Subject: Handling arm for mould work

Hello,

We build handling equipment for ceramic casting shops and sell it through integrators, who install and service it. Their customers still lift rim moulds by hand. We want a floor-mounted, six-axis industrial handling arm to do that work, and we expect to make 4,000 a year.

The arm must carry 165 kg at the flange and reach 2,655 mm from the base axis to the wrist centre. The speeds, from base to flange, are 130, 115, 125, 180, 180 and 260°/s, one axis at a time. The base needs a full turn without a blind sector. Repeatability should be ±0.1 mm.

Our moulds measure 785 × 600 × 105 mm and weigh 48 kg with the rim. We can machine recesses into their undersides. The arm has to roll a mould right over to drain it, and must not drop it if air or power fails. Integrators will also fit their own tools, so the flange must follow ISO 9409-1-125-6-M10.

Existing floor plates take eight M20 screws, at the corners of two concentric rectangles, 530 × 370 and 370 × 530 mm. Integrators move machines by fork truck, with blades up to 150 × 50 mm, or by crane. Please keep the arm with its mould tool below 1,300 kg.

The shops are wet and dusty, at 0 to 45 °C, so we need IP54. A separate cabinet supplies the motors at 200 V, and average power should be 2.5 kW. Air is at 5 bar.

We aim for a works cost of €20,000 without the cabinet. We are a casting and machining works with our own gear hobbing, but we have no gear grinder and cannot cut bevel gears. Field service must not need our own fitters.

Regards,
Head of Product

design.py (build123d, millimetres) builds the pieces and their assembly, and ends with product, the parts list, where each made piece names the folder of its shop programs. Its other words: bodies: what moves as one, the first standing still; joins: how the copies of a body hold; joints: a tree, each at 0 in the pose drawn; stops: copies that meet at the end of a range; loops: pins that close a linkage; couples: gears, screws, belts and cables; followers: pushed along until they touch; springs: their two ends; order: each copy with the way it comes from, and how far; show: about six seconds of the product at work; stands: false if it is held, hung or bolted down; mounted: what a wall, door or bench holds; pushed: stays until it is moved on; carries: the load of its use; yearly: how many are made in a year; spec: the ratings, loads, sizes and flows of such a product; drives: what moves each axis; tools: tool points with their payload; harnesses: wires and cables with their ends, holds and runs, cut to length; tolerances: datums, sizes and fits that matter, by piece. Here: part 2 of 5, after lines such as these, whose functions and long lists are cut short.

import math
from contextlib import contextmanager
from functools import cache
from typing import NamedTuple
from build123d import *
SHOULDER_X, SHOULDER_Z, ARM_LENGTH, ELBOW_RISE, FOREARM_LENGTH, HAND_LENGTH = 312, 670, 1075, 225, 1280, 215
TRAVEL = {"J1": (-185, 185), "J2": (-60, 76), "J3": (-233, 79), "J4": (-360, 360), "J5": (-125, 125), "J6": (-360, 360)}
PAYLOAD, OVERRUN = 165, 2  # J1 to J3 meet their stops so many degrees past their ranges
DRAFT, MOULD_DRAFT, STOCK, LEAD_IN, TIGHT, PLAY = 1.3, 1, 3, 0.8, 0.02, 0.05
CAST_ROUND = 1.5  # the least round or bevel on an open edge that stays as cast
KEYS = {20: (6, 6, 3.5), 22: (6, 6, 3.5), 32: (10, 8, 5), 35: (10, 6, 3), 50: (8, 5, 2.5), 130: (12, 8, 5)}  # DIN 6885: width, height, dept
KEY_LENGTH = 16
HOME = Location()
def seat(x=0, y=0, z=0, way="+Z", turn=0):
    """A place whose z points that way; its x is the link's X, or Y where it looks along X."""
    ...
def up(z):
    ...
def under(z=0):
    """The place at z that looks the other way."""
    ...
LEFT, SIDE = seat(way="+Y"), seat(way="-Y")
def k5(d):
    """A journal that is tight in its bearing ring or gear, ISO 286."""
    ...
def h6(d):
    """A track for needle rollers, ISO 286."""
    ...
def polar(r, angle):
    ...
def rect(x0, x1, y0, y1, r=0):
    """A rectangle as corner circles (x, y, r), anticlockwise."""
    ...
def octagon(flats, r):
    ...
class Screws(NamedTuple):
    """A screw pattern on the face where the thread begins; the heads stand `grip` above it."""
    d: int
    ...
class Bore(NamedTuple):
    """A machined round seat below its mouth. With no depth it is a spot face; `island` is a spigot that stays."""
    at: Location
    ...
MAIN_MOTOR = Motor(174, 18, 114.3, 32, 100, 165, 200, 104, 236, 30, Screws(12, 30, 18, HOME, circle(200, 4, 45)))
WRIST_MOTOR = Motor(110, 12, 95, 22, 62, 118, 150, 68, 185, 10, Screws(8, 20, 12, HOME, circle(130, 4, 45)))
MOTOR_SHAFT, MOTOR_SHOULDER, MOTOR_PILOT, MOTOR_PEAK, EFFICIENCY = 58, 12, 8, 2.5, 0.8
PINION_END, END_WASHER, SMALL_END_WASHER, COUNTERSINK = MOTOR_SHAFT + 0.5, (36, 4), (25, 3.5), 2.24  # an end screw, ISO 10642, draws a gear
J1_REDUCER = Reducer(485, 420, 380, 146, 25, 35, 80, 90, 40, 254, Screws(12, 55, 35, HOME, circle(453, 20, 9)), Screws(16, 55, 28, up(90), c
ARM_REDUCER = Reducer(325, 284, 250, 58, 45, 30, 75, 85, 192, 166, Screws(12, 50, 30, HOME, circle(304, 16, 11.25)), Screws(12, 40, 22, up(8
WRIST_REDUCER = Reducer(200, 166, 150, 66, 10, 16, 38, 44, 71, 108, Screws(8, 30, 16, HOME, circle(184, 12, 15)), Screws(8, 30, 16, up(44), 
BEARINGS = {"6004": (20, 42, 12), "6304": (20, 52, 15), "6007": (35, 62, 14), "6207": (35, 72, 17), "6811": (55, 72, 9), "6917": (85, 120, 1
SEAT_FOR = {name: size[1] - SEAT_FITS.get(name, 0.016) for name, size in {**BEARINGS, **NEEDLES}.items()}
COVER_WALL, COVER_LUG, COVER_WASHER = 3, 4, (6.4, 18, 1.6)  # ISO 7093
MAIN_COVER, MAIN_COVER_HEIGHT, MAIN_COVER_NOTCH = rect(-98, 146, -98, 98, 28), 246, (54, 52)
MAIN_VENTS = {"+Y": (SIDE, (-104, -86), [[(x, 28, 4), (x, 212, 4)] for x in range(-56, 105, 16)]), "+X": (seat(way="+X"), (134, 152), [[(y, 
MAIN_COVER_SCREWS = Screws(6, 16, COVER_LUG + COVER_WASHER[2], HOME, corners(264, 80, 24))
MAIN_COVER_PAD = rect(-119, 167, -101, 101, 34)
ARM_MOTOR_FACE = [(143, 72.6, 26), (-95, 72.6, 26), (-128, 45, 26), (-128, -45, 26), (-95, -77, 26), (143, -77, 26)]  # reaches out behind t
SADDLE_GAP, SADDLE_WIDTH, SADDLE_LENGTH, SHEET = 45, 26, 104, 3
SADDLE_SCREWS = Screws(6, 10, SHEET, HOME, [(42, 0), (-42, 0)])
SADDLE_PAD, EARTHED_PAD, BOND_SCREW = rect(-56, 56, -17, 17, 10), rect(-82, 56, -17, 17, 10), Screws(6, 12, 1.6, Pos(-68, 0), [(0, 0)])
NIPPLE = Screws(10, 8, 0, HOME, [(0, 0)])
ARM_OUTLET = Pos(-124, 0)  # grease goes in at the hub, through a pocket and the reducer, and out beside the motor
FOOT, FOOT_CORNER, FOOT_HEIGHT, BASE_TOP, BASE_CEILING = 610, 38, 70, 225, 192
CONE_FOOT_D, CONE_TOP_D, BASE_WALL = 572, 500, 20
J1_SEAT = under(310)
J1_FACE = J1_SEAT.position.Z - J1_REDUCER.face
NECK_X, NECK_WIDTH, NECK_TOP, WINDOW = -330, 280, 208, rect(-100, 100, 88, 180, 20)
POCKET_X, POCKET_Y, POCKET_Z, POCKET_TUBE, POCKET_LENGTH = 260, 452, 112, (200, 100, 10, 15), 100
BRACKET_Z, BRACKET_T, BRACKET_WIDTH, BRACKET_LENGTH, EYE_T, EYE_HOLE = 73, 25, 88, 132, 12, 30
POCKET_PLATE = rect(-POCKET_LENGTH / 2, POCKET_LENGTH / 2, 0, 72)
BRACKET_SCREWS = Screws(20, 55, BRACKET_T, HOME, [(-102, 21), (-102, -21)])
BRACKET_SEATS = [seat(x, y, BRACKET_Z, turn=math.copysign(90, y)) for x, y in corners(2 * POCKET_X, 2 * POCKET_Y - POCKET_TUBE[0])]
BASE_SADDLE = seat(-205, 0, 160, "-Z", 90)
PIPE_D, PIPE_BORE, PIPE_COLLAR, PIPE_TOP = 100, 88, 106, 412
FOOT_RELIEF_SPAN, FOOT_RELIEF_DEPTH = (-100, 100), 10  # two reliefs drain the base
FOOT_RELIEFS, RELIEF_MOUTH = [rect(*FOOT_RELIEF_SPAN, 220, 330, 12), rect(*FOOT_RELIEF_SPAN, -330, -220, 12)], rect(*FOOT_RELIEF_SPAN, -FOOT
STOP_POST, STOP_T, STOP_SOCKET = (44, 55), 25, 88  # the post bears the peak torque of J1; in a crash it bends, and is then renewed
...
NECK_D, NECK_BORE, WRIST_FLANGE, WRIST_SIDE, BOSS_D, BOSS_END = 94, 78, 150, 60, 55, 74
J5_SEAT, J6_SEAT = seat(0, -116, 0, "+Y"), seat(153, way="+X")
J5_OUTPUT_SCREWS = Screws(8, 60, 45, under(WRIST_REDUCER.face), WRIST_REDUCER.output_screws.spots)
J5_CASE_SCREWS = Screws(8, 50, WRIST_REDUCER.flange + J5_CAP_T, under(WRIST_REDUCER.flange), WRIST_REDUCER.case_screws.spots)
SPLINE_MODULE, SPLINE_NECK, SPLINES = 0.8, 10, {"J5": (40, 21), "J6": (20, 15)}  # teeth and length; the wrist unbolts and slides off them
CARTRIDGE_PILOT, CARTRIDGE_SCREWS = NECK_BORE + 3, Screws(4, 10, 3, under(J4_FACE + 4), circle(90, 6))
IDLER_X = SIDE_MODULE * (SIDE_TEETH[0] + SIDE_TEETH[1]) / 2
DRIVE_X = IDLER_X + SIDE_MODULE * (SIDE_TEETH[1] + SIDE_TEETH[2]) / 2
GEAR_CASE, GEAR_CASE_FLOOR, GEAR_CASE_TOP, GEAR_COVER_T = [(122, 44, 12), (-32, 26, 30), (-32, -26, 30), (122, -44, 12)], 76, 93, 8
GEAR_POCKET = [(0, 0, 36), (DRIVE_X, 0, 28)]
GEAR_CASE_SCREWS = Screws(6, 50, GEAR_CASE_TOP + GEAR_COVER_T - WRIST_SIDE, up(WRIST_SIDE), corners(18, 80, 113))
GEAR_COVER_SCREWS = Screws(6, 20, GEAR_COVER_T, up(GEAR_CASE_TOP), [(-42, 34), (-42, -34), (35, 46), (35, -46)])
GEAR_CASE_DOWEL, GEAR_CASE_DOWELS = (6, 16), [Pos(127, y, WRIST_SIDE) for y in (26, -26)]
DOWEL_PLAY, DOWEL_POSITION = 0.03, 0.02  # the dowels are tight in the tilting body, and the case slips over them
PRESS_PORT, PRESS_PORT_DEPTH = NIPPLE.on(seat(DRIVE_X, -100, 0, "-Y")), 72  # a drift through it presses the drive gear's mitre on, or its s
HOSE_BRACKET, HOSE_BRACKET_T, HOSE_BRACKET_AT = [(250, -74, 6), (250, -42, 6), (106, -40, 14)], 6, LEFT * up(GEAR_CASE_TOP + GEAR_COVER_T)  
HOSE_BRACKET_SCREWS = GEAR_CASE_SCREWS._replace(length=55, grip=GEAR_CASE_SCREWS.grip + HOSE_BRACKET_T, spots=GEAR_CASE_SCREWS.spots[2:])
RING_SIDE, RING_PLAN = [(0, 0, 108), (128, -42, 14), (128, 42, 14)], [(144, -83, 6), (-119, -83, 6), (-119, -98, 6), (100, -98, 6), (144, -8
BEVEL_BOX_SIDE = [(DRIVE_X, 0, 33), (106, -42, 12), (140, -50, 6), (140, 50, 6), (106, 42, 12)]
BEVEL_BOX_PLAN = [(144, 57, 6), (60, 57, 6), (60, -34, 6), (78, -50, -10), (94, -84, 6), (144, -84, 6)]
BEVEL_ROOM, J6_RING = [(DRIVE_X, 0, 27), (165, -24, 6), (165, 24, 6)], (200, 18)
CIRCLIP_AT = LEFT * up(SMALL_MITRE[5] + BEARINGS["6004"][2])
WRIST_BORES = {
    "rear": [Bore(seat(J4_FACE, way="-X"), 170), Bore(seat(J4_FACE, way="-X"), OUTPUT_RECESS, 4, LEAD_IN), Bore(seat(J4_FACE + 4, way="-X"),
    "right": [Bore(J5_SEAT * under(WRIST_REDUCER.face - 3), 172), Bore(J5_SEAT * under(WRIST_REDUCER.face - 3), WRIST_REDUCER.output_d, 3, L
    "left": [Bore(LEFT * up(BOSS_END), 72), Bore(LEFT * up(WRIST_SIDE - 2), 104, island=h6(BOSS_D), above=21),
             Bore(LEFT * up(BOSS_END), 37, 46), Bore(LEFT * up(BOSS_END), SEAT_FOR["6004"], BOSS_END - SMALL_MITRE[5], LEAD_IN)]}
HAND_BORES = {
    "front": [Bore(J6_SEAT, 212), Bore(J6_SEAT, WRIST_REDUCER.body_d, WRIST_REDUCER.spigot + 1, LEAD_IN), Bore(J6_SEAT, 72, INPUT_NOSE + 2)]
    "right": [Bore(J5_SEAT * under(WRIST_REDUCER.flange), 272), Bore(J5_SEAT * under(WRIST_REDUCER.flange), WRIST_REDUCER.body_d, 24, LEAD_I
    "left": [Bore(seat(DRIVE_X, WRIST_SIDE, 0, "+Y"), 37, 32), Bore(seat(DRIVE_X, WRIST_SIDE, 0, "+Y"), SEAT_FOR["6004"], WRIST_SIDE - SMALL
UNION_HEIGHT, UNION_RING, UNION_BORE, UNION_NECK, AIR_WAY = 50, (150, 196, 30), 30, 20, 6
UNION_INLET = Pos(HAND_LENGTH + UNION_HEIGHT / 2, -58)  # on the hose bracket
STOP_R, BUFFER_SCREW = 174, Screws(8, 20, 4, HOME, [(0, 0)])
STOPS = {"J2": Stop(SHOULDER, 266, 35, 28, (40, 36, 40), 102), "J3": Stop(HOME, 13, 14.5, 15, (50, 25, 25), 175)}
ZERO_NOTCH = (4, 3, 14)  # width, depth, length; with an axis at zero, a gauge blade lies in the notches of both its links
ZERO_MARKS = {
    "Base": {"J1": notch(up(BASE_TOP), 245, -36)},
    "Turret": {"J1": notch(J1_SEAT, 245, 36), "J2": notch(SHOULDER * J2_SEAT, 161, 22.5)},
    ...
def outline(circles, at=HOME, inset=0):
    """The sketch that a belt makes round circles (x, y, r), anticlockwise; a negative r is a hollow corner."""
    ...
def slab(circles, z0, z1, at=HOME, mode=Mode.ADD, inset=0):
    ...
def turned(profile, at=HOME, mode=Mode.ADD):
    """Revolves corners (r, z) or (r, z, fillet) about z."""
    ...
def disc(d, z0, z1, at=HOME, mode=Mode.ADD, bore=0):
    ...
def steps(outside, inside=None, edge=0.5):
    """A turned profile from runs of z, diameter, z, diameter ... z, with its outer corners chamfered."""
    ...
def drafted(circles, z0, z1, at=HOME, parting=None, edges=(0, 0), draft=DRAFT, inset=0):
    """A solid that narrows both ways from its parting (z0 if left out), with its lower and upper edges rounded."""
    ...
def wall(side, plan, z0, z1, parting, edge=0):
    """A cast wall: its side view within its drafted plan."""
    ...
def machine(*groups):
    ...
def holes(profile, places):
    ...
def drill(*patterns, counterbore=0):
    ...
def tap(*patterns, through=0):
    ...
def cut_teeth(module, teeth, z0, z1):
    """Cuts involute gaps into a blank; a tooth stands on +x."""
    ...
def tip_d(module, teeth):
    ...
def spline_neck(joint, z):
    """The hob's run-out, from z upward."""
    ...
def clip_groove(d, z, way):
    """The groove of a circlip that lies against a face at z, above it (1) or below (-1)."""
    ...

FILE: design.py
def cut_grooves(outside=(), inside=(), at=HOME):
    for d, z0, z1 in outside:
        disc(d + 20, z0, z1, at, Mode.SUBTRACT, bore=d)
    for d, z0, z1 in inside:
        disc(d, z0, z1, at, Mode.SUBTRACT)


def dowel_holes(places, play=0):
    d, length = GEAR_CASE_DOWEL
    holes(steps((-length / 2 - 1.5, d - 0.3, -length / 2 - 0.5, d + play, 0), edge=99), places)


def zero_marks(piece):
    width, depth, length = ZERO_NOTCH
    for at in ZERO_MARKS[piece].values():
        slab([(0, 0, width / 2), (length, 0, width / 2)], -depth, 1, at, Mode.SUBTRACT)


def stop_lug(s, root):
    """It rises `root` below its buffers out of the casting."""
    length, height, thickness = s.buffer
    plan = [(*tuple(Vector(r, -side * (thickness + 3)).rotate(Axis.Z, s.angle + side * s.half))[:2], 3) for side in (-1, 1) for r in (STOP_R + length - 3, STOP_R + 3)[::side]]
    with BuildPart() as part:
        add(drafted(plan, -s.top, height + root - s.top, s.at * SIDE, height + root - s.top, (CAST_ROUND, 0), inset=-(height / 2 + root) * math.tan(math.radians(DRAFT))))
        turned([(0, s.top - height - root), (STOP_R - 3, s.top - height - root), (STOP_R - 1, s.top), (0, s.top)], s.at * LEFT, Mode.SUBTRACT)
    return part.part


def striker(s, start, root):
    """The lower arm's lug from the angle `start` onward."""
    plan = [(*tuple(Vector(r, -side * 3).rotate(Axis.Z, angle))[:2], 3) for side, angle in ((-1, start), (1, start + s.striker)) for r in (STOP_R + s.buffer[0] - 3, STOP_R + 6)[::side]]
    tip = s.top - s.buffer[1] + 3
    return drafted(plan, -root, -tip, SIDE, edges=(0, CAST_ROUND), inset=(tip - root) * math.tan(math.radians(DRAFT)))


def keyway_top(d):
    return d / 2 - KEYS[d][2] + KEYS[d][1] + 0.3


def hub_keyway(d, z0, z1):
    slab(rect(0, keyway_top(d), -KEYS[d][0] / 2, KEYS[d][0] / 2), z0, z1, mode=Mode.SUBTRACT)


def key_seat(d, end):
    """The middle of a key's underside at a shaft's end."""
    return end * seat(d / 2 - KEYS[d][2], 0, -KEY_LENGTH / 2 - 0.5, "+X", 90)


def shaft_keyway(d, end):
    half = (KEYS[d][0] - TIGHT) / 2  # P9
    extrude(outline([((KEYS[d][0] - KEY_LENGTH) / 2, 0, half), (KEY_LENGTH, 0, half)], key_seat(d, end)), 6, mode=Mode.SUBTRACT)


def fitted_key(d, z0, z1):
    slab(rect(d / 2 - 3, keyway_top(d) - 0.3, -KEYS[d][0] / 2, KEYS[d][0] / 2), z0, z1)


# ================================================================ base
@cache
def base_room():
    with BuildPart() as part:
        turned([(0, -STOCK), (CONE_FOOT_D / 2 - BASE_WALL + 4, -STOCK), (CONE_FOOT_D / 2 - BASE_WALL, FOOT_HEIGHT), (CONE_TOP_D / 2 - 8, BASE_CEILING - STOCK, 12), (0, BASE_CEILING - STOCK)])
        add(drafted(rect(-82, 54, -17, 17, 12), -35, STOCK, BASE_SADDLE, draft=2), mode=Mode.SUBTRACT)
        add(drafted(rect(227, 290, -50, 50, 12), NECK_TOP - STOP_SOCKET - 16, BASE_CEILING, parting=BASE_CEILING, edges=(6, 0), draft=2), mode=Mode.SUBTRACT)
    return part.part


@cache
def base_casting():
    half, cut = FOOT / 2 - 12, FOOT_CORNER - 7
    foot = [(*tuple(Vector(half, y).rotate(Axis.Z, 90 * k))[:2], 12) for k in range(4) for y in (cut - half, half - cut)]
    with BuildPart() as part:
        add(drafted(foot, -STOCK, FOOT_HEIGHT, edges=(0, 5)))
        turned([(0, 20), (CONE_FOOT_D / 2 + 8, 20), (CONE_FOOT_D / 2 + 8, FOOT_HEIGHT), (CONE_FOOT_D / 2, FOOT_HEIGHT, 8), (CONE_TOP_D / 2 + 8, BASE_CEILING + 6, 20),
                (CONE_TOP_D / 2, BASE_TOP + STOCK), (187, BASE_TOP + STOCK), (186, J1_FACE + STOCK), (0, J1_FACE + STOCK)])
        add(drafted(rect(150, 298, -100, 100, 30), FOOT_HEIGHT - 10, NECK_TOP, edges=(0, 10), draft=7))
        add(drafted(rect(NECK_X - 6, -150, -NECK_WIDTH / 2, NECK_WIDTH / 2, 12), -STOCK, NECK_TOP, edges=(0, 6)))
        for k in range(4):
            add(drafted([(226, 226, 10), (288, 226, 10), (288, 258, 10), (258, 288, 10), (226, 288, 10)], FOOT_HEIGHT - 5, BRACKET_Z + STOCK, Rot(0, 0, 90 * k)))
        add([base_room(), *[drafted(relief, -STOCK - 1, FOOT_RELIEF_DEPTH, edges=(0, 5)) for relief in FOOT_RELIEFS]], mode=Mode.SUBTRACT)
        add([drafted(RELIEF_MOUTH, -3, 3, seat(0, side * FOOT / 2, 0, way), parting=3, draft=45, inset=-3 - CAST_ROUND) for side, way in ((1, "+Y"), (-1, "-Y"))], mode=Mode.SUBTRACT)
        turned([(0, BASE_CEILING - 5), (PIPE_D / 2 - 4, BASE_CEILING - 5), (PIPE_D / 2 - 2.5, BASE_TOP), (0, BASE_TOP)], mode=Mode.SUBTRACT)
        slab(WINDOW, -112, 20, BOX_SEAT, Mode.SUBTRACT)
    return part.part


def make_base():
    with BuildPart() as part:
        add(base_casting())
        split(bisect_by=Plane.YZ.offset(NECK_X))
        machine(*BASE_BORES.values(), *BASE_TOOLING, ANCHOR_HOLES, [DRAIN_WELL], STOP_SOCKET_RELIEFS)
        slab(STOP_SOCKET_PLAN, NECK_TOP - STOP_SOCKET, BASE_TOP, mode=Mode.SUBTRACT)
        tap(DRAIN, through=DRAIN_LENGTH)
        drill(J1_REDUCER.output_screws.on(J1_SEAT))
        tap(BOX_SCREWS.on(BOX_SEAT), SADDLE_SCREWS.on(BASE_SADDLE), BOND_SCREW.on(BASE_SADDLE), STOP_POST_SCREWS.on(STOP_POST_AT), *[BRACKET_SCREWS.on(at) for at in BRACKET_SEATS])
        zero_marks("Base")
    return part.part


def make_stop_post():
    half = STOP_POST[0] / 2
    with BuildPart() as part:
        slab([(half, -STOP_SOCKET, 0), (0, STOP_POST[1], half), (-half, -STOP_SOCKET, 0)], 0, STOP_T)
        drill(STOP_POST_SCREWS)
    return part.part


def box_tube(size, length):
    w, h, t, r = size
    with BuildPart() as part:
        slab(rect(-w / 2, w / 2, -h / 2, h / 2, r), 0, length)
        slab(rect(-w / 2, w / 2, -h / 2, h / 2, r), 0, length, mode=Mode.SUBTRACT, inset=t)
    return part.part


def make_fork_pocket():
    return box_tube(POCKET_TUBE, POCKET_LENGTH)


def make_pocket_bracket():
    with BuildPart() as part:
        slab([(0, BRACKET_WIDTH / 2, 0), *rect(-BRACKET_LENGTH, 0, -BRACKET_WIDTH / 2, BRACKET_WIDTH / 2, 14)[1:3], (0, -BRACKET_WIDTH / 2, 0)], 0, BRACKET_T)
        drill(BRACKET_SCREWS)
    return part.part


def make_pocket_plate():
    with BuildPart() as part:
        slab(POCKET_PLATE, 0, EYE_T)
    return part.part


def make_lifting_eye():
    with BuildPart() as part:
        slab([(0, 0, 0), (0, 52, 0), (-36, 24, 28), (-72, 0, 0)], 0, EYE_T)
        disc(EYE_HOLE, 0, EYE_T, Pos(-36, 24), Mode.SUBTRACT)
    return part.part


def connector_box_room():
    with BuildPart() as room:
        add(drafted(BOX_BODY, BOX_FLOOR, BOX_DEPTH, parting=BOX_DEPTH, edges=(4, 0), inset=BOX_WALL))
        turned([(0, -BOX_FLOOR), (ENTRY_HOLE / 2, -BOX_FLOOR), (ENTRY_HOLE / 2 + 0.4, 1), (0, 1)], ENTRY_AT)
    return room.part


def connector_box_outside():
    with BuildPart() as part:
        add(drafted(BOX_BODY, 0, BOX_DEPTH, parting=BOX_DEPTH, edges=(8, 0)))
        add(drafted(BOX_OUTLINE, BOX_DEPTH - BOX_FLOOR, BOX_DEPTH, parting=BOX_DEPTH, draft=2))
    return part.part


def make_connector_box():
    with BuildPart() as part:
        add(connector_box_outside())
        add(connector_box_room(), mode=Mode.SUBTRACT)
        drill(BOX_SCREWS)
        tap(PANEL_SCREWS, ENTRY_SCREWS.on(ENTRY_AT))
    return part.part


PANEL_THREADS = [*[SOCKET_SCREWS.on(at) for at in PANEL_SOCKETS.values()], BATTERY_SCREWS, EARTH_SCREW, Screws(3, 6, 0, BOARD_AT, BOARD_HOLES)]


def make_connector_panel():
    with BuildPart() as part:
        slab(BOX_OUTLINE, 0, PANEL_T)
        for at in PANEL_SOCKETS.values():
            slab(SOCKET_CUTOUT, 0, PANEL_T, at, Mode.SUBTRACT)
        slab(rect(-BATTERY_BOX / 2, BATTERY_BOX / 2, -BATTERY_BOX / 2, BATTERY_BOX / 2, 20), 0, PANEL_T, BATTERY_AT, Mode.SUBTRACT, inset=-0.5)
        disc(AIR_THREAD + 0.5, 0, PANEL_T, AIR_INLET, Mode.SUBTRACT)
        drill(PANEL_SCREWS.seen_from(PANEL_SCREWS.at))
        tap(*PANEL_THREADS)
    return part.part


PIPE_PROFILE = steps((BASE_CEILING, PIPE_D + 0.1, J1_FACE, PIPE_COLLAR, J1_FACE + 12, PIPE_D, PIPE_TOP), (BASE_CEILING, PIPE_BORE, PIPE_TOP), 1.2)


def make_cable_pipe():
    with BuildPart() as part:
        turned(PIPE_PROFILE)
    return part.part


def make_cable_saddle():
    gap, foot = SADDLE_GAP / 2, SADDLE_LENGTH / 2
    right = [(gap - SHEET, SADDLE_GAP - SHEET, -SHEET), (gap + 2 * SHEET, 2 * SHEET, 2 * SHEET), (foot, 0, 0), (foot, SHEET, 0),
             (gap + 2 * SHEET, 2 * SHEET, -SHEET), (gap - SHEET, SADDLE_GAP - SHEET, 2 * SHEET)]
    with BuildPart() as part:
        slab(right + [(-x, z, r) for x, z, r in right[::-1]], -SADDLE_WIDTH / 2, SADDLE_WIDTH / 2, SIDE)
        drill(SADDLE_SCREWS)
    return part.part


# ================================================================ turret
@cache
def turret_room():
    z = J1_SEAT.position.Z - STOCK
    with BuildPart() as part:
        turned([(0, z), (J1_REDUCER.body_d / 2 - STOCK, z), (TABLE_ROOM / 2, TABLE_CEILING, 4), (76, TABLE_CEILING), (74, TABLE_CEILING + 14), (48, TABLE_CEILING + 14),
                (46, TABLE_BOSS), (0, TABLE_BOSS)])
    return part.part


def joint_core(at):
    """The cored room for a reducer's spigot and its motor's pilot."""
    turned([(0, 10), (ARM_REDUCER.body_d / 2 - STOCK, 10), (ARM_REDUCER.body_d / 2 - 5, 2 - ARM_REDUCER.spigot, 5), (53, 2 - ARM_REDUCER.spigot), (52, -MOTOR_GAP - 10), (0, -MOTOR_GAP - 10)], at, Mode.SUBTRACT)


@cache
def turret_casting():
    z = J1_SEAT.position.Z - STOCK
    with BuildPart() as part:
        add(wall(FAR_WALL, FAR_WALL_PLAN, TABLE_PARTING, 760, TABLE_PARTING, 8))
        add(drafted(FAR_WALL_SWEEP, TABLE_PARTING, 760), mode=Mode.INTERSECT)
        slab(FAR_WALL_ARCH, -60, 60, SIDE, Mode.SUBTRACT)
        turned([(0, z), (TABLE_D / 2, z), (TABLE_D / 2 - 2, TABLE_TOP, 12), (108, TABLE_TOP, 8), (86, TABLE_BOSS, 8), (0, TABLE_BOSS)])
        add(drafted(WING, TABLE_PARTING, TABLE_TOP, edges=(CAST_ROUND, 8)))
        add(drafted(NEAR_WALL, -NEAR_WALL_SIDES[1], -NEAR_WALL_SIDES[0], SIDE, edges=(8, 8)))
        add([drafted(pocket, TABLE_PARTING, TABLE_TOP - 22, edges=(0, 6), draft=3) for pocket in WING_POCKETS], mode=Mode.SUBTRACT)
        add(drafted(MAIN_COVER_PAD, -36, STOCK, J1_MOTOR, edges=(6, 0), inset=-1))
        add(drafted(CHEEK, -60, 0, SIDE, parting=-30, edges=(14, 14)))
        disc(ARM_REDUCER.flange_d + 10, -10, STOCK, SHOULDER * J2_SEAT)
        add([stop_lug(STOPS["J2"], 20), drafted(SWING_HOOD, z + STOCK + 2, TABLE_TOP - 1, edges=(CAST_ROUND, 6))])
        slab([(0, 0, SWING_WIDTH / 2 + 0.2), *[(*polar(SWING_LENGTH, 90 + side * SWING_ANGLE), SWING_WIDTH / 2) for side in (-1, 1)]], 0, 30, SWING_AT, Mode.SUBTRACT)
        disc(SWING_WIDTH + 6, 0, 30, SWING_AT, Mode.SUBTRACT)
        slab(ARM_MOTOR_FACE, -12, STOCK, J2_MOTOR, inset=0.4)
        for at in PIVOT_SEATS:
            disc(104, 1.5 - PIVOT_EAR, STOCK, at)
            disc(THRUST_PAD, -PIVOT_EAR - STOCK, 0, at)
        add(drafted(SADDLE_PAD, -12, STOCK, TURRET_SADDLE))
        add(turret_room(), mode=Mode.SUBTRACT)
        turned([(0, -32), (53, -32), (51, STOCK), (0, STOCK)], J1_MOTOR, Mode.SUBTRACT)
        joint_core(SHOULDER * J2_SEAT)
    return part.part


def make_turret():
    with BuildPart() as part:
        add(turret_casting())
        machine(*TURRET_BORES.values(), *TURRET_TOOLING, [SWING_PIN_SEAT], [Bore(at * under(-PIVOT_EAR), THRUST_PAD + 4) for at in PIVOT_SEATS])
        slab(MAIN_COVER_PAD, 0, 12, J1_MOTOR, Mode.SUBTRACT, inset=-1)
        slab(ARM_MOTOR_FACE, 0, 12, J2_MOTOR, Mode.SUBTRACT)
        for at in (J1_MOTOR, J2_MOTOR):
            tap(MAIN_MOTOR.screws.on(at), MAIN_COVER_SCREWS.on(at))
        tap(J1_REDUCER.case_screws.on(J1_SEAT), ARM_REDUCER.case_screws.on(SHOULDER * J2_SEAT), WALL_THREADS, SADDLE_SCREWS.on(TURRET_SADDLE), *[PIN_SCREWS.on(at) for at in PIVOT_SEATS])
        tap(HANGER_SCREWS.on(HANGER_AT), *[CLIP_SCREW.on(at) for at in CLIPS.values()], *[BUFFER_SCREW.on(at) for at in STOPS["J2"].buffer_seats])
        zero_marks("Turret")
        tap(*[NIPPLE.on(at) for at in (*J1_PORTS.values(), J2_MOTOR * ARM_OUTLET)], through=26)
    return part.part


HANGER_THREADS = SADDLE_SCREWS.on(up(HANGER_T))

def make_harness_hanger():
    with BuildPart() as part:
        slab(HANGER, 0, HANGER_T)
        drill(HANGER_SCREWS)
        tap(HANGER_THREADS)
    return part.part


def make_swing_stop():
    half = SWING_WIDTH / 2
    with BuildPart() as part:
        slab([(0, 0, half), *rect(-half, half, 0, SWING_LENGTH, 5)[:2]], 0, STOP_T)
        disc(SWING_EYE, 0, STOP_T, mode=Mode.SUBTRACT)
    return part.part


SWING_PIN_PROFILE = steps((4 - SWING_PIN_SEAT.depth, SWING_PIN_SEAT.d + 2 * TIGHT, 0, SWING_EYE - 0.2, STOP_T + 1, 30, STOP_T + 6), edge=LEAD_IN)


def make_swing_pin():
    return flanged(SWING_PIN_PROFILE)


CENTRE_GEAR_BORE = SLEEVE_D - 0.04  # a keyed shrink fit, at 80 C
CENTRE_GEAR_PROFILE = steps((0, tip_d(J1_MODULE, J1_TEETH[1]), J1_WIDTH, SLEEVE_D + 12, TABLE_CEILING - J1_GEAR_Z), (0, CENTRE_GEAR_BORE, TABLE_CEILING - J1_GEAR_Z))


def spur_gear(profile, module, teeth, z0, z1, bore=0, grooves=(), outer_grooves=()):
    with BuildPart() as part:
        turned(profile)
        cut_teeth(module, teeth, z0, z1)
        cut_grooves(outer_grooves, grooves)
        if bore:
            hub_keyway(bore, min(z for _, z in profile), max(z for _, z in profile))
    return part.part


def make_centre_gear():
    return spur_gear(CENTRE_GEAR_PROFILE, J1_MODULE, J1_TEETH[1], 0, J1_WIDTH, SLEEVE_D)


def pinion_profile(joint):
    """Its hub fills the motor's shaft from the shoulder to the end; teeth that reach further are counterbored for the end washer."""
    module, teeth, z0, z1, bore = PINIONS[joint]
    return steps((MOTOR_SHOULDER, PINION_HUB, z0, tip_d(module, teeth), z1, *[PINION_HUB, PINION_END] * (z1 < PINION_END)), (MOTOR_SHOULDER, bore, PINION_END, *[END_WASHER[0] + 2, z1] * (z1 > PINION_END)))


def pinion(joint):
    return spur_gear(pinion_profile(joint), *PINIONS[joint])


def make_j1_pinion():
    return pinion("J1")


def cover_room(circles, height, edge):
    return drafted(circles, 0, height - COVER_WALL, edges=(0, edge - COVER_WALL), draft=MOULD_DRAFT, inset=COVER_WALL)


def cover_body(circles, height, edge, screws):
    with BuildPart() as part:
        add(drafted(circles, 0, height, edges=(0, edge), draft=MOULD_DRAFT))
        add([drafted([(x, y, 9), (x - math.copysign(14, x), y, 12)], 0, COVER_LUG, draft=3) for x, y in screws.spots])
        holes([(0, 0), (3.4, 0), (3.5, COVER_LUG), (0, COVER_LUG)], screws.places())
    return part.part


MAIN_COVER_FORM, WRIST_COVER_FORM = (MAIN_COVER, MAIN_COVER_HEIGHT, 20), (WRIST_COVER, WRIST_COVER_HEIGHT, 10)


def main_cover_notch():
    w, h = MAIN_COVER_NOTCH
    return drafted(rect(120, 170, -w / 2, w / 2, 14), 0, h, edges=(0, 10), draft=3)


def make_motor_cover():
    with BuildPart() as part:
        add(cover_body(*MAIN_COVER_FORM, MAIN_COVER_SCREWS))
        add([cover_room(*MAIN_COVER_FORM), main_cover_notch()], mode=Mode.SUBTRACT)
        for at, span, slots in MAIN_VENTS.values():
            for slot in slots:
                slab(slot, *span, at, Mode.SUBTRACT)
    return part.part


def wrist_cover_room():
    with BuildPart() as room:
        add(cover_room(*WRIST_COVER_FORM))
        holes([(0, -12), (5, -12), (5.2, 0), (0, 0)], WRIST_LID_SCREWS.places())
        for at in WRIST_LID_SCREWS.places():
            turned([(0, -13), (2.1, -13), (1.95, 0), (0, 0)], at)
        add(drafted(WRIST_WINDOW, WRIST_COVER_HEIGHT - COVER_WALL - 1, WRIST_COVER_HEIGHT, draft=3))
    return room.part


def make_wrist_cover_lid():
    with BuildPart() as part:
        slab(WRIST_LID, 0, WRIST_LID_T)
        drill(WRIST_LID_SCREWS.seen_from(WRIST_LID_SCREWS.at))
    return part.part


def make_wrist_motor_cover():
    with BuildPart() as part:
        add(cover_body(*WRIST_COVER_FORM, WRIST_COVER_SCREWS))
        add(wrist_cover_room(), mode=Mode.SUBTRACT)
        for slot in WRIST_VENTS:
            slab(slot, *WRIST_VENT_WALL, seat(way="+X"), Mode.SUBTRACT)
    return part.part


# ================================================================ balancer
CAN_BORE = CAN_D - 2 * CAN_WALL
CAN_CORE = [(0, CAN_REAR - 40), (CAN_HOLE / 2 - 3, CAN_REAR - 40), (CAN_HOLE / 2, CAN_REAR + CAN_FLOOR - 1), (CAN_BORE / 2 - 18, CAN_REAR + CAN_FLOOR, 8), (CAN_BORE / 2 - 1, CAN_REAR + 40, 16),
            (CAN_BORE / 2, CAN_MOUTH + STOCK), (CAN_BORE / 2 - 4, CAN_MOUTH + 50), (0, CAN_MOUTH + 50)]


@cache
def can_casting():
    r = CAN_D / 2
    with BuildPart() as part:
        turned([(0, CAN_REAR - STOCK), (64, CAN_REAR - STOCK), (68, CAN_REAR + 3), (r - 25, CAN_REAR + 6, 14), (r - 3, CAN_REAR + 35, 30), (r + 4.5, CAN_MOUTH - 10), (0, CAN_MOUTH - 10)])
        add(drafted(octagon(CAN_FLANGE, 40), CAN_MOUTH - 30, CAN_MOUTH + STOCK, parting=CAN_MOUTH + STOCK, edges=(3, 0)))
        for at in CAN_SCREWS.places():
            turned([(0, -58), (13, -58, 5), (14, -20), (0, -20)], at)
        for at in CAN_PIVOTS:
            turned([(0, -34), (56, -34), (48, STOCK), (0, STOCK)], at)
            turned([(0, -40), (23, -40), (24, STOCK), (0, STOCK)], at, Mode.SUBTRACT)
        turned(CAN_CORE, mode=Mode.SUBTRACT)
    return part.part


def make_balancer_can():
    with BuildPart() as part:
        add(can_casting())
        machine(*CAN_BORES.values())
        tap(CAN_SCREWS, CAN_COVER_SCREWS._replace(length=CAN_COVER_T + CAN_FLOOR))
    return part.part


PLATE_BORES = {"inner": [Bore(under(CAN_MOUTH - 6), 290), Bore(under(CAN_MOUTH), 348, island=CAN_REGISTER - 0.1, above=10), Bore(under(CAN_MOUTH - 6), SEAT_D + 2, 6 + PLATE_FLOOR, LEAD_IN),
                         *[Bore(under(CAN_MOUTH + PLATE_FLOOR + rise - SPRING_STEP), SPRINGS[name][1] + 2, SPRING_STEP, LEAD_IN) for name, rise in SPRING_RISE.items() if rise]],
               "outer": [Bore(GUIDE_SCREWS.at, 150), Bore(GUIDE_SCREWS.at, GUIDE_D, PLATE_NOSE - PLATE_FLOOR - 3 * SPRING_STEP + 1, LEAD_IN), *[Bore(at, 24) for at in CAN_SCREWS.places(PLATE_T)]]}


@cache
def front_plate_casting():
    z = CAN_MOUTH
    with BuildPart() as part:
        add(drafted(octagon(CAN_FLANGE, 40), z - STOCK, z + PLATE_T + 2, parting=z, edges=(0, 4)))
        turned([(0, z - 9), (CAN_REGISTER / 2 + 3, z - 9), (CAN_REGISTER / 2 + 4, z - STOCK), (130, z + PLATE_T + 2), (62, z + PLATE_NOSE + STOCK, 10), (0, z + PLATE_NOSE + STOCK)])
        turned([(0, z - 9), (SEAT_D / 2 - 2, z - 9), (SEAT_D / 2 - 4, z, 3), (100, z), (58, z + 2 * SPRING_STEP), (50, z + 3 * SPRING_STEP), (GUIDE_D / 2 - 5, z + 3 * SPRING_STEP),
                (GUIDE_D / 2 - 3, z + PLATE_NOSE + STOCK), (0, z + PLATE_NOSE + STOCK)], mode=Mode.SUBTRACT)
    return part.part


def make_balancer_front_plate():
    with BuildPart() as part:
        add(front_plate_casting())
        machine(*PLATE_BORES.values())
        drill(CAN_SCREWS)
        tap(GUIDE_SCREWS)
    return part.part


def make_balancer_rear_cover():
    with BuildPart() as part:
        disc(CAN_COVER_D, 0, CAN_COVER_T)
        drill(CAN_COVER_SCREWS.seen_from(CAN_COVER_SCREWS.at))
    return part.part


GUIDE_BUSHES = [under(GUIDE_BUSH[1] - GUIDE_LENGTH), up(GUIDE_COLLAR[1] - WIPER[1] - GUIDE_BUSH[1])]
GUIDE_PROFILE = steps((-GUIDE_LENGTH, GUIDE_D - PLAY, 0, GUIDE_COLLAR[0], GUIDE_COLLAR[1]),
                      (-GUIDE_LENGTH, GUIDE_BUSH[0], GUIDE_BUSHES[0].position.Z, ROD_D + 3, GUIDE_BUSHES[1].position.Z, GUIDE_BUSH[0], GUIDE_COLLAR[1]), LEAD_IN)
ROD_ENDS, SEAT_HUB = (74, 30), SEAT_T + len(SPRINGS) * SPRING_STEP
ROD_THREADS = [(ROD_THREAD, ROD_ENDS[1], 5), (ROD_THREAD, -ROD_LENGTH - ROD_ENDS[0], 8 - ROD_LENGTH - SEAT_HUB)]
ROD_PROFILE = steps((-ROD_LENGTH - ROD_ENDS[0], ROD_THREAD, -ROD_LENGTH, ROD_D - 0.1, 0, ROD_THREAD, ROD_ENDS[1]), edge=1.5)
SEAT_STEPS = [size for name, rise in SPRING_RISE.items() for size in (SPRINGS[name][1] - 2 * SPRINGS[name][0] - 1, SEAT_T - SEAT_HUB + rise + SPRING_STEP)]
SEAT_PROFILE = steps((-SEAT_HUB, SEAT_D, SEAT_T - SEAT_HUB, *SEAT_STEPS), (-SEAT_HUB, ROD_THREAD + 0.5, 0), 1)
PIVOT_PROFILE = steps((-PIVOT_LENGTH, PIVOT_D - 0.02, 0, PIN_HEAD, PIN_HEAD_T), edge=1)
ROD_PIN_PROFILE = steps((-ROD_PIN_LENGTH, ROD_PIN_D - 0.02, 0, PIN_HEAD, PIN_HEAD_T), edge=1)


def flanged(profile, *patterns):
    with BuildPart() as part:
        turned(profile)
        drill(*patterns)
    return part.part


def make_rod_guide():
    return flanged(GUIDE_PROFILE, GUIDE_SCREWS.seen_from(GUIDE_SCREWS.at))


def make_balancer_rod():
    return flanged(ROD_PROFILE)


def make_spring_seat():
    return flanged(SEAT_PROFILE)


def feed_depth(feed):
    return PIN_HEAD_T - feed.at.position.Z + feed.d / 2 + 1


def greased_pin(profile, feed):
    with BuildPart() as part:
        turned(profile)
        drill(PIN_SCREWS)
        tap(PIN_NIPPLE, through=feed_depth(feed))
        machine([feed])
    return part.part


def make_pivot_pin():
    return greased_pin(PIVOT_PROFILE, PIVOT_FEED)


def make_rod_pin():
    return greased_pin(ROD_PIN_PROFILE, ROD_PIN_FEED)


EYE_OUTLINE = [(0, 0, EYE_R), (2.5 - EYE_NECK, 26, 6), (2.5 - EYE_NECK, -26, 6)]
EYE_BORE = Bore(up(EYE_WIDTH / 2), SEAT_FOR["RNA6932"], EYE_WIDTH + 1, LEAD_IN)
EYE_THREAD = Screws(ROD_THREAD, 37, 0, seat(-EYE_NECK, way="-X"), [(0, 0)])
EYE_RELIEF = Bore(EYE_THREAD.at, ROD_THREAD + 1, 6)


def rod_eye_forging():
    return drafted(EYE_OUTLINE, -EYE_WIDTH / 2 - 1.5, EYE_WIDTH / 2 + 1.5, parting=0, edges=(3, 3), draft=5)


def make_rod_eye():
    with BuildPart() as part:
        add(rod_eye_forging())
        slab(rect(-EYE_NECK, 60, -60, 60), -EYE_WIDTH / 2, EYE_WIDTH / 2, mode=Mode.INTERSECT)
        machine([EYE_BORE, EYE_RELIEF])
        tap(EYE_THREAD)
    return part.part


def spring(name):
    """The room that a coil spring takes."""
    wire, outside = SPRINGS[name][:2]
    with BuildPart() as part:
        disc(outside, 0, SPRING_LENGTH, bore=outside - 2 * wire)
    return part.part


def make_outer_spring():
    return spring("Outer spring")


def make_middle_spring():
    return spring("Middle spring")


def make_inner_spring():
    return spring("Inner spring")


def make_core_spring():
    return spring("Core spring")


# ================================================================ lower arm
def arm_section(z, back, front, inner, outer, inset=0):
    """The arm's outline at height z: widest at the parting, with broad rounds toward the outer face."""
    back, front, inner, outer = back + inset, front - inset, inner + inset, outer - inset
    with BuildSketch(Plane.XY.offset(z)) as sketch:
        Polygon((front, ARM_PARTING), (front - 16, outer), (back + 16, outer), (back, ARM_PARTING), (back + 5, inner), (front - 5, inner), align=None)
        fillet(sketch.vertices().group_by(Axis.Y)[-1], 38 - inset)
        fillet(sketch.vertices().group_by(Axis.Y)[0], 21 - inset)
    return sketch.sketch


def arm_channel(grow=0):
    """The harness's bed in the outer face, which ramps out at both ends."""
    half, floors = CHANNEL_WIDTH / 2 + grow, (ARM_FACE - 1, CHANNEL_FLOOR, CHANNEL_FLOOR, ARM_FACE - 1)
    with BuildPart() as part:
        loft([outline([(half + 4, y + 70, 0), (-half - 4, y + 70, 0), (16 - half, y - grow + 16, 16), (half - 16, y - grow + 16, 16)], Pos(CHANNEL_X, 0, z)) for z, y in zip(CHANNEL, floors)], ruled=True)
    return part.part


CORE_PRINT = [(0, 85), (CORE_HOLE_D / 2 - 2, 85), (CORE_HOLE_D / 2 + 2, ARM_PARTING), (0, ARM_PARTING)]


@cache
def arm_room():
    with BuildPart() as part:
        loft([arm_section(*row, ARM_WALL) for row in ARM_ROWS])
        for at, d in zip(HUB_SEATS, (J2_HUB_D - 10, J3_HUB_D + 50)):
            disc(d, -50, 250, at, Mode.SUBTRACT)
        disc(100, 150, ARM_PARTING, up(ARM_LENGTH - STOP_R - 20) * LEFT, Mode.SUBTRACT)  # backs the J3 striker
        add(arm_channel(ARM_WALL - 2), mode=Mode.SUBTRACT)
        for z in CORE_HOLES:
            turned(CORE_PRINT, seat(CHANNEL_X, 0, z, "+Y"))
    return part.part


@cache
def arm_skin():
    """The lower arm's outside, as cast."""
    web = ARM_REDUCER.face + ARM_REDUCER.output_screws.grip + STOCK
    with BuildPart() as part:
        loft([arm_section(*row) for row in ARM_ROWS])
        turned([(0, 0), (173, 0), (170, HUB_SKIRT - STOCK), (0, HUB_SKIRT - STOCK)], HUB_SEATS[1], Mode.SUBTRACT)
        r, y = J2_HUB_D / 2, J2_SEAT.position.Y + HUB_SKIRT
        turned([(0, y - STOCK), (164, y - STOCK), (168, y + 1), (r - 3, y + 1, 6), (r, ARM_PARTING), (r - 8, 222, 16), (r - 50, 243, 20), (0, 243)], LEFT)
        r, y = J3_HUB_D / 2, J3_SEAT.position.Y + HUB_SKIRT - STOCK
        turned([(0, y), (r - 0.5, y), (r, ARM_PARTING), (r - 3, ARM_FACE, 14), (0, ARM_FACE)], up(ARM_LENGTH) * LEFT)
        add(drafted(CRANK_LOBE, -CRANK_SIDES[1], -CRANK_SIDES[0], SIDE, -ARM_PARTING, edges=(3, 6)))
        turned([(0, -12), (48, -12), (47, STOCK), (0, STOCK)], ROD_PIN_SEAT)
        add(drafted(HARNESS_COVER, -16, STOCK, HARNESS_COVER_AT, inset=-2))
        add([drafted(pad, -16, STOCK, at) for pad, at in zip(ARM_PADS, ARM_SADDLES)])
        shoulder, elbow = STOPS.values()
        add([striker(shoulder, shoulder.angle + shoulder.half + TRAVEL["J2"][1] + OVERRUN, ARM_PARTING),
             striker(shoulder, shoulder.angle - shoulder.half + TRAVEL["J2"][0] - OVERRUN - shoulder.striker, CRANK_SIDES[0] + 10),
             up(ARM_LENGTH) * striker(elbow, 270 - elbow.striker / 2, 190)])
        add(drafted(rect(-7, 7, -ARM_GATE[2] / 2, ARM_GATE[2] / 2, 3), -8, 0, seat(ARM_GATE[0], ARM_PARTING, ARM_GATE[1], "+X"), draft=45, inset=-8))
        for at in HUB_SEATS:
            turned([(0, web - STOCK + HUB_DOME), (60, web - STOCK + HUB_DOME, 30), (80, web), (HUB_RECESS / 2 - 3, web), (HUB_RECESS / 2 + 8, web + 120), (0, web + 120)], at, Mode.SUBTRACT)
            turned([(0, 0), (143, 0), (140, ARM_REDUCER.face - 8, 5), (0, ARM_REDUCER.face - 8)], at, Mode.SUBTRACT)
        add(arm_channel(), mode=Mode.SUBTRACT)
        slab([(-170, 92, 0), (-150, 260, 0), (-300, 260, 0), (-300, -170, 0), (-150, -170, 0), (-170, -92, 0)], -BALANCER_Y - CRANK_SLOT / 2, -BALANCER_Y + CRANK_SLOT / 2, SIDE, Mode.SUBTRACT)
        fillet(part.edges(Select.LAST).filter_by(Plane.XZ).filter_by_position(Axis.X, -300, -180), CAST_ROUND)
    return part.part


@cache
def arm_casting():
    with BuildPart() as part:
        add(arm_skin())
        add(arm_room(), mode=Mode.SUBTRACT)
    return part.part


def make_lower_arm():
    with BuildPart() as part:
        add(arm_casting())
        slab(rect(-100, 160, 100, 1000), -ARM_FACE - 10, -ARM_FACE, SIDE, Mode.SUBTRACT)
        machine(*ARM_BORES.values(), ARM_TOOLING)
        drill(*[ARM_REDUCER.output_screws.on(at) for at in HUB_SEATS])
        tap(PIN_SCREWS.on(ROD_PIN_SEAT), HARNESS_COVER_SCREWS.on(HARNESS_COVER_AT), *[SADDLE_SCREWS.on(at) for at in ARM_SADDLES])
        tap(BOND_SCREW.on(ARM_SADDLES[0]), ARM_THREADS)
        tap(*[NIPPLE.on(at * port) for at in HUB_SEATS for port in HUB_PORTS.values()], through=24 + HUB_DOME)
        zero_marks("Lower arm")
    return part.part


def make_harness_cover():
    with BuildPart() as part:
        slab(HARNESS_COVER, 0, SHEET)
        drill(HARNESS_COVER_SCREWS)
    return part.part


# ================================================================ elbow and forearm
@cache
def elbow_casting():
    with BuildPart() as part:
        loft([outline(rect(-half, half, -half, half, r), FOREARM_AXIS * up(x)) for x, half, r in ((MOTOR_PLATE + 10, 124, 66), (215, 124, 66), (ELBOW_FRONT + STOCK, 104, 100))], ruled=True)
        add(drafted(PLATE_OUTLINE, MOTOR_PLATE - STOCK, MOTOR_PLATE + 22, FOREARM_AXIS, edges=(0, CAST_ROUND), draft=0))
        add(drafted(ELBOW_WEB, -ELBOW_WEB_SIDES[1], -ELBOW_WEB_SIDES[0], SIDE, edges=(3, CAST_ROUND)))
        add(drafted([(178, 130, 20), (228, 130, 20), (204, 285, 16), (174, 285, 16)], -144, -60, SIDE, -60, edges=(10, 0)))
        slab([(84, -176, 8), (84, -100, 8), (-50, -112, 8)], 176, 214, FOREARM_AXIS)
        disc(ARM_REDUCER.flange_d, -12, STOCK, J3_SEAT)
        add(stop_lug(STOPS["J3"], 10))
        slab(ARM_MOTOR_FACE, -12, STOCK, J3_MOTOR, inset=0.4)
        slab(rect(-24, 28, -58, 58, 10), -14, STOCK, VALVE_BOX_AT)
        disc(TUNNEL_D + 14, MOTOR_PLATE + 6, ELBOW_FRONT - 6, TUNNEL)
        joint_core(J3_SEAT)
        add(drafted(ELBOW_POCKET, -ELBOW_WEB_SIDES[1] - 1, -100, SIDE, edges=(0, 8), draft=5), mode=Mode.SUBTRACT)
        disc(TUNNEL_D, MOTOR_PLATE - 5, ELBOW_FRONT + 10, TUNNEL, Mode.SUBTRACT)
        disc(130, *GEAR_ROOM, FOREARM_AXIS, Mode.SUBTRACT)
        disc(ELBOW_MOUTH - 4 * STOCK, GEAR_ROOM[1], ELBOW_FRONT + 10, FOREARM_AXIS, Mode.SUBTRACT)
        for at in WRIST_MOTORS.values():
            turned([(0, 10), (44, 10), (42, MOTOR_PLATE - GEAR_ROOM[1], 6), (0, MOTOR_PLATE - GEAR_ROOM[1])], at, Mode.SUBTRACT)
    return part.part


MOTOR_FACE = [(-126, 102, 26), (-126, -108, 26), (136, -108, 26), (136, 31, 26), (86, 65, -8), (52, 108, 26)]


def make_elbow_housing():
    with BuildPart() as part:
        add(elbow_casting())
        slab(MOTOR_FACE, 0, 300, WRIST_COVER_AT, Mode.SUBTRACT)
        slab(ARM_MOTOR_FACE, 0, 300, J3_MOTOR, Mode.SUBTRACT)
        machine(*ELBOW_BORES.values(), *ELBOW_TOOLING)
        tap(ARM_REDUCER.case_screws.on(J3_SEAT), MAIN_MOTOR.screws.on(J3_MOTOR), MAIN_COVER_SCREWS.on(J3_MOTOR), FOREARM_SCREWS.on(FOREARM_AXIS),
            WRIST_COVER_SCREWS.on(WRIST_COVER_AT), VALVE_BOX_SCREWS.on(VALVE_BOX_AT), *[WRIST_MOTOR.screws.on(at) for at in WRIST_MOTORS.values()])
        tap(NIPPLE.on(J3_MOTOR * ARM_OUTLET), ELBOW_INLET, through=26)
        tap(ELBOW_OUTLET, through=48)
        tap(*[BUFFER_SCREW.on(at) for at in STOPS["J3"].buffer_seats])
        zero_marks("Elbow housing")
    return part.part


FOREARM_CORE = [(0, ELBOW_FRONT - 72), (34, ELBOW_FRONT - 70), (34, ROOT_FLOOR - 1), (ROOT_NECK / 2 - ROOT_WALL, ROOT_FLOOR, 10), (TUBE_D[0] / 2 - FOREARM_WALL - 1, ROOT_FLOOR + 100, 90),
                (TUBE_D[1] / 2 - FOREARM_WALL, FOREARM_END - 133, 90), (BULGE_D / 2 - 16, FOREARM_END - 62, 16), (BULGE_D / 2 - 16, FOREARM_END - 40, 6), (78, FOREARM_END - 28, 6), (78, FOREARM_END + STOCK),
                (BULGE_D / 2, FOREARM_END + STOCK), (BULGE_D / 2, FOREARM_END + 60), (0, FOREARM_END + 64)]


@cache
def forearm_casting():
    root, tip, rear, front = TUBE_D[0] / 2, TUBE_D[1] / 2, ELBOW_FRONT - STOCK, ELBOW_FRONT + FOREARM_FLANGE_T
    with BuildPart() as part:
        turned([(0, ROOT_SPIGOT - 5), (63, ROOT_SPIGOT - 5), (64, rear - 3), (FOREARM_FLANGE / 2, rear + 1.5), (FOREARM_FLANGE / 2, front + 2), (root, TUBE_SPAN[0], 2), (tip, TUBE_SPAN[1], 90),
                (BULGE_D / 2, FOREARM_END - 55, 50), (BULGE_D / 2, FOREARM_END + STOCK), (0, FOREARM_END + STOCK)])
        add(drafted(rect(-130, 130, ROOT_SPIGOT - 4, FOREARM_END + 20, 5), -110, 110, SIDE, 0), mode=Mode.INTERSECT)
        turned(FOREARM_CORE, mode=Mode.SUBTRACT)
        add(drafted(rect(-18, 34, -16, 16, 10), -10, STOCK, FOREARM_BORES["pad"][0].at, draft=5))
    return part.part


ROOT_FACE = ELBOW_FRONT + FOREARM_FLANGE_T
ROOT_RELIEF = [(ROOT_NECK / 2 + 6, ROOT_FACE + ROOT_RADIUS + 2 + 6 / math.tan(math.radians(ROOT_RUN_OUT))), (ROOT_NECK / 2, ROOT_FACE + ROOT_RADIUS + 2), (ROOT_NECK / 2, ROOT_FACE, ROOT_RADIUS),
               (FOREARM_FLANGE / 2 + 2, ROOT_FACE)]


def make_forearm():
    with BuildPart() as part:
        add(forearm_casting())
        machine(*FOREARM_BORES.values())
        turned([*ROOT_RELIEF, (ROOT_RELIEF[-1][0], ROOT_RELIEF[0][1])], mode=Mode.SUBTRACT)
        drill(FOREARM_SCREWS)
        tap(J4_CASE_SCREWS.on(J4_SEAT), LOOP_PLATE_SCREWS.on(FOREARM_BORES["pad"][0].at))
        zero_marks("Forearm")
    return part.part


LOOP_PLATE_THREADS = SADDLE_SCREWS.on(ELBOW_SADDLE)


def make_loop_plate():
    with BuildPart() as part:
        slab(LOOP_PLATE, 0, LOOP_PLATE_T)
        drill(LOOP_PLATE_SCREWS)
        tap(LOOP_PLATE_THREADS)
    return part.part


J4_JOURNAL = J4_BEARING_X - WHEEL_X["J4"]
J4_WHEEL_GROOVE = clip_groove(85, J4_BEARING_END - WHEEL_X["J4"], 1)

def wheel_seats(joint):
    """Diameter, start and end of the wheel's bore, and of its seat for the next shaft's bearing."""
    s, inner, x = SHAFTS[joint], SHAFTS.get(INNER_SHAFT.get(joint)), WHEEL_X[joint]
    return [(round(k5(s.d) - WHEEL_HUBS[joint][-1], 3), s.rear + SHAFT_NOSE - x, s.bearing_span[0] - x), *([(SEAT_FOR[inner.bearing], 0, inner.bearing_span[1] - x)] if inner else [])]


def wheel_profile(joint):
    ((bore, start, end), *seats), (hub, hub_end, nose, recess, _) = wheel_seats(joint), WHEEL_HUBS[joint]
    rim = (0, tip_d(WRIST_MODULE, WRIST_TEETH[1]), WRIST_WIDTH, *[92, J4_JOURNAL] * (joint == "J4"))
    if not seats:
        return steps((*rim, nose, end), (0, recess, start, bore, end))
    d, _, shoulder = seats[0]
    return steps((*rim, hub, hub_end - WHEEL_X[joint], nose, end), (0, d, shoulder, recess, start, bore, end))


def wheel_grooves(joint):
    inner = SHAFTS.get(INNER_SHAFT.get(joint))
    return [clip_groove(BEARINGS[inner.bearing][1], inner.bearing_span[0] - WHEEL_X[joint], -1)] if inner else []


def wheel(joint):
    return spur_gear(wheel_profile(joint), WRIST_MODULE, WRIST_TEETH[1], 0, WRIST_WIDTH, SHAFTS[joint].d, wheel_grooves(joint), [J4_WHEEL_GROOVE] * (joint == "J4"))


def shaft_profile(joint):
    """A tube has a seat for a lip seal at its rear, and one for a needle bearing and a lip seal at its front."""
    s = SHAFTS[joint]
    spline = (s.length - SPLINES[joint][1] - SPLINE_NECK, tip_d(SPLINE_MODULE, SPLINES[joint][0])) if joint in SPLINES else ()
    front = s.length - FRONT_JOURNAL[joint]
    profile = steps((0, k5(s.d), REAR_JOURNAL, s.stock, front, h6(s.d), *spline, s.length),
                    (0, SEAT_FOR[s.needles], SEAL_SEAT, s.bore, s.length - NEEDLE_SEAT, SEAT_FOR[s.needles], s.length) if s.bore else None)
    return list(dict.fromkeys((s.stock / 2, min(max(z, REAR_JOURNAL + 2), front - 2)) if 2 * r > s.d + 0.5 else (r, z) for r, z in profile))  # the journals run out in tapers


def shaft_grooves(joint):
    s = SHAFTS[joint]
    neck = [spline_neck(joint, s.length - SPLINES[joint][1] - SPLINE_NECK)] if joint in SPLINES else []
    return [clip_groove(s.d, SHAFT_NOSE, -1), clip_groove(s.d, s.bearing_span[1] - s.rear, 1), *neck]


def drive_shaft(joint):
    """One of the three shafts that lie inside each other."""
    s = SHAFTS[joint]
    with BuildPart() as part:
        turned(shaft_profile(joint))
        cut_grooves(shaft_grooves(joint))
        shaft_keyway(s.d, under(SHAFT_NOSE))
        if joint in SPLINES:
            cut_teeth(SPLINE_MODULE, SPLINES[joint][0], s.length - SPLINES[joint][1], s.length)
        else:
            shaft_keyway(s.d, up(s.length))
    return part.part


def make_j4_pinion():
    return pinion("J4")


def make_j5_pinion():
    return pinion("J5")


def make_j6_pinion():
    return pinion("J6")


def make_j4_wheel():
    return wheel("J4")


def make_j5_wheel():
    return wheel("J5")


def make_j6_wheel():
    return wheel("J6")


def make_j4_drive_tube():
    return drive_shaft("J4")


def make_j5_drive_tube():
    return drive_shaft("J5")


def make_j6_drive_shaft():
    return drive_shaft("J6")


# ================================================================ wrist
@cache
def wrist_core():
    with BuildPart() as part:
        turned([(0, J4_FACE - 52), (NECK_BORE / 2 - 0.5, J4_FACE - 50), (NECK_BORE / 2 - 0.5, -24), (0, -24)], seat(way="+X"))
        turned([(0, -122), (NECK_BORE / 2, -120), (NECK_BORE / 2, 31, 4), (0, 31)], LEFT)
    return part.part


@cache
def wrist_casting():
    r, rear, right = NECK_D / 2, J4_FACE - STOCK - 1, J5_SEAT.position.Y + WRIST_REDUCER.face - 4 - STOCK
    back = J4_FACE + WRIST_REDUCER.output_screws.grip
    with BuildPart() as part:
        turned([(0, rear), (WRIST_FLANGE / 2, rear), (WRIST_FLANGE / 2, back + 2), (58, back + 5), (58, -178, 10), (r - 1, -158, 20), (r - 1, 0), (0, 0)], seat(way="+X"))
        turned([(0, right), (81, right), (81, -55, 4), (r, -51, 6), (r, WRIST_SIDE - 5, 8), (32, WRIST_SIDE - 3), (31, BOSS_END + STOCK), (0, BOSS_END + STOCK)], LEFT)
        add(drafted(rect(rear, 100, -100, 100, 5), -90, 90, parting=0), mode=Mode.INTERSECT)
        add([drafted(rect(-100, 100, y - 30, y), -90, 90, parting=0, draft=-DRAFT, inset=-0.1) for y in (right, BOSS_END + STOCK + 30)], mode=Mode.SUBTRACT)
        add(wrist_core(), mode=Mode.SUBTRACT)
    return part.part


WRIST_BACK_FACE = Bore(seat(J4_FACE + WRIST_REDUCER.output_screws.grip, way="+X"), WRIST_FLANGE + 4, island=118)
WRIST_SCREWS = WRIST_REDUCER.output_screws.on(seat(J4_FACE - WRIST_REDUCER.face, way="+X"))


def circlip_groove(at):
    cut_grooves(inside=[clip_groove(42, 0, 1)], at=at)


def make_wrist_housing():
    with BuildPart() as part:
        add(wrist_casting())
        machine(*WRIST_BORES.values(), [WRIST_BACK_FACE])
        circlip_groove(CIRCLIP_AT)
        turned([(BOSS_D / 2 - LEAD_IN, 0), (BOSS_D / 2 + 1, -LEAD_IN - 1), (BOSS_D / 2 + 1, 0)], LEFT * up(BOSS_END), Mode.SUBTRACT)
        zero_marks("Wrist housing")
        drill(WRIST_SCREWS)
        tap(CARTRIDGE_SCREWS.on(seat(way="+X")))
        tap(J5_OUTPUT_SCREWS.on(J5_SEAT), through=24)
    return part.part


def bevel_room():
    with BuildPart() as part:
        slab(BEVEL_ROOM, -31, 30, SIDE)
    return part.part


@cache
def tilting_body_casting():
    with BuildPart() as part:
        add([wall(RING_SIDE, RING_PLAN, -115, 115, 0, CAST_ROUND), wall(BEVEL_BOX_SIDE, BEVEL_BOX_PLAN, -65, 65, 0)])
        turned([(0, -J6_RING[1] - 7), (J6_RING[0] / 2, 2 - J6_RING[1], 3), (J6_RING[0] / 2, 6), (0, 6)], J6_SEAT)
        add(drafted(rect(-140, J6_SEAT.position.X + 5, -140, 140, 5), -120, 120, parting=0), mode=Mode.INTERSECT)
        disc(WRIST_REDUCER.body_d - 2 * STOCK, 0, 50, J5_SEAT, Mode.SUBTRACT)
        add(bevel_room(), mode=Mode.SUBTRACT)
        pocket = drafted(rect(96, 130, -76, -41, 10), 10, 66, parting=66, edges=(4, 0), draft=3)
        add([pocket, pocket.mirror(Plane.XY)], mode=Mode.SUBTRACT)
    return part.part


GEAR_CASE_FACE = rect(50, 135, -92, 92, 11)


def make_tilting_body():
    with BuildPart() as part:
        add(tilting_body_casting())
        slab(GEAR_CASE_FACE, WRIST_SIDE, 110, LEFT, Mode.SUBTRACT)
        machine(*HAND_BORES.values())
        circlip_groove(Pos(DRIVE_X, 0) * CIRCLIP_AT)
        tap(J5_CASE_SCREWS.on(J5_SEAT), through=24)
        tap(WRIST_REDUCER.case_screws.on(J6_SEAT), GEAR_CASE_SCREWS.on(LEFT))
        tap(PRESS_PORT, through=PRESS_PORT_DEPTH)
        dowel_holes([LEFT * at for at in GEAR_CASE_DOWELS])
        zero_marks("Tilting body")
    return part.part


GEAR_CASE_BORES = {"inner": [Bore(under(WRIST_SIDE), SEAT_FOR["6811"], BOSS_END - WRIST_SIDE, LEAD_IN), Bore(under(WRIST_SIDE), 68, 17), Bore(Pos(DRIVE_X, 0) * under(WRIST_SIDE), SEAT_FOR["6004"], 17, LEAD_IN)]}
IDLER_PIN, IDLER_PIN_SEAT = (12, 30), 11.97
IDLER_PIN_FOOT = GEAR_CASE_TOP - 0.5 - IDLER_PIN[1]  # trapped between the floor of its hole and the cover


def make_gear_case():
    with BuildPart() as part:
        slab(GEAR_CASE, WRIST_SIDE, GEAR_CASE_TOP)
        slab(GEAR_POCKET, GEAR_CASE_FLOOR, GEAR_CASE_TOP, mode=Mode.SUBTRACT)
        machine(*GEAR_CASE_BORES.values())
        disc(IDLER_PIN_SEAT, IDLER_PIN_FOOT, GEAR_CASE_FLOOR, Pos(IDLER_X, 0), Mode.SUBTRACT)
        disc(IDLER_PIN[0] - 0.3, IDLER_PIN_FOOT - 0.6, IDLER_PIN_FOOT, Pos(IDLER_X, 0), Mode.SUBTRACT)
        drill(GEAR_CASE_SCREWS)
        tap(GEAR_COVER_SCREWS)
        dowel_holes([at * under() for at in GEAR_CASE_DOWELS], DOWEL_PLAY)
    return part.part


def make_gear_cover():
    with BuildPart() as part:
        slab(GEAR_CASE, 0, GEAR_COVER_T)
        drill(GEAR_CASE_SCREWS.seen_from(up(GEAR_CASE_TOP)), GEAR_COVER_SCREWS.seen_from(up(GEAR_CASE_TOP)))
    return part.part


def make_hose_bracket():
    with BuildPart() as part:
        slab(HOSE_BRACKET, 0, HOSE_BRACKET_T)
        slab([(0, 0, UNION_NECK / 2), (40, 0, UNION_NECK / 2)], 0, HOSE_BRACKET_T, UNION_INLET * Pos(-2, 0), Mode.SUBTRACT, inset=-PLAY)
        drill(HOSE_BRACKET_SCREWS.seen_from(up(GEAR_CASE_TOP + GEAR_COVER_T)))
    return part.part
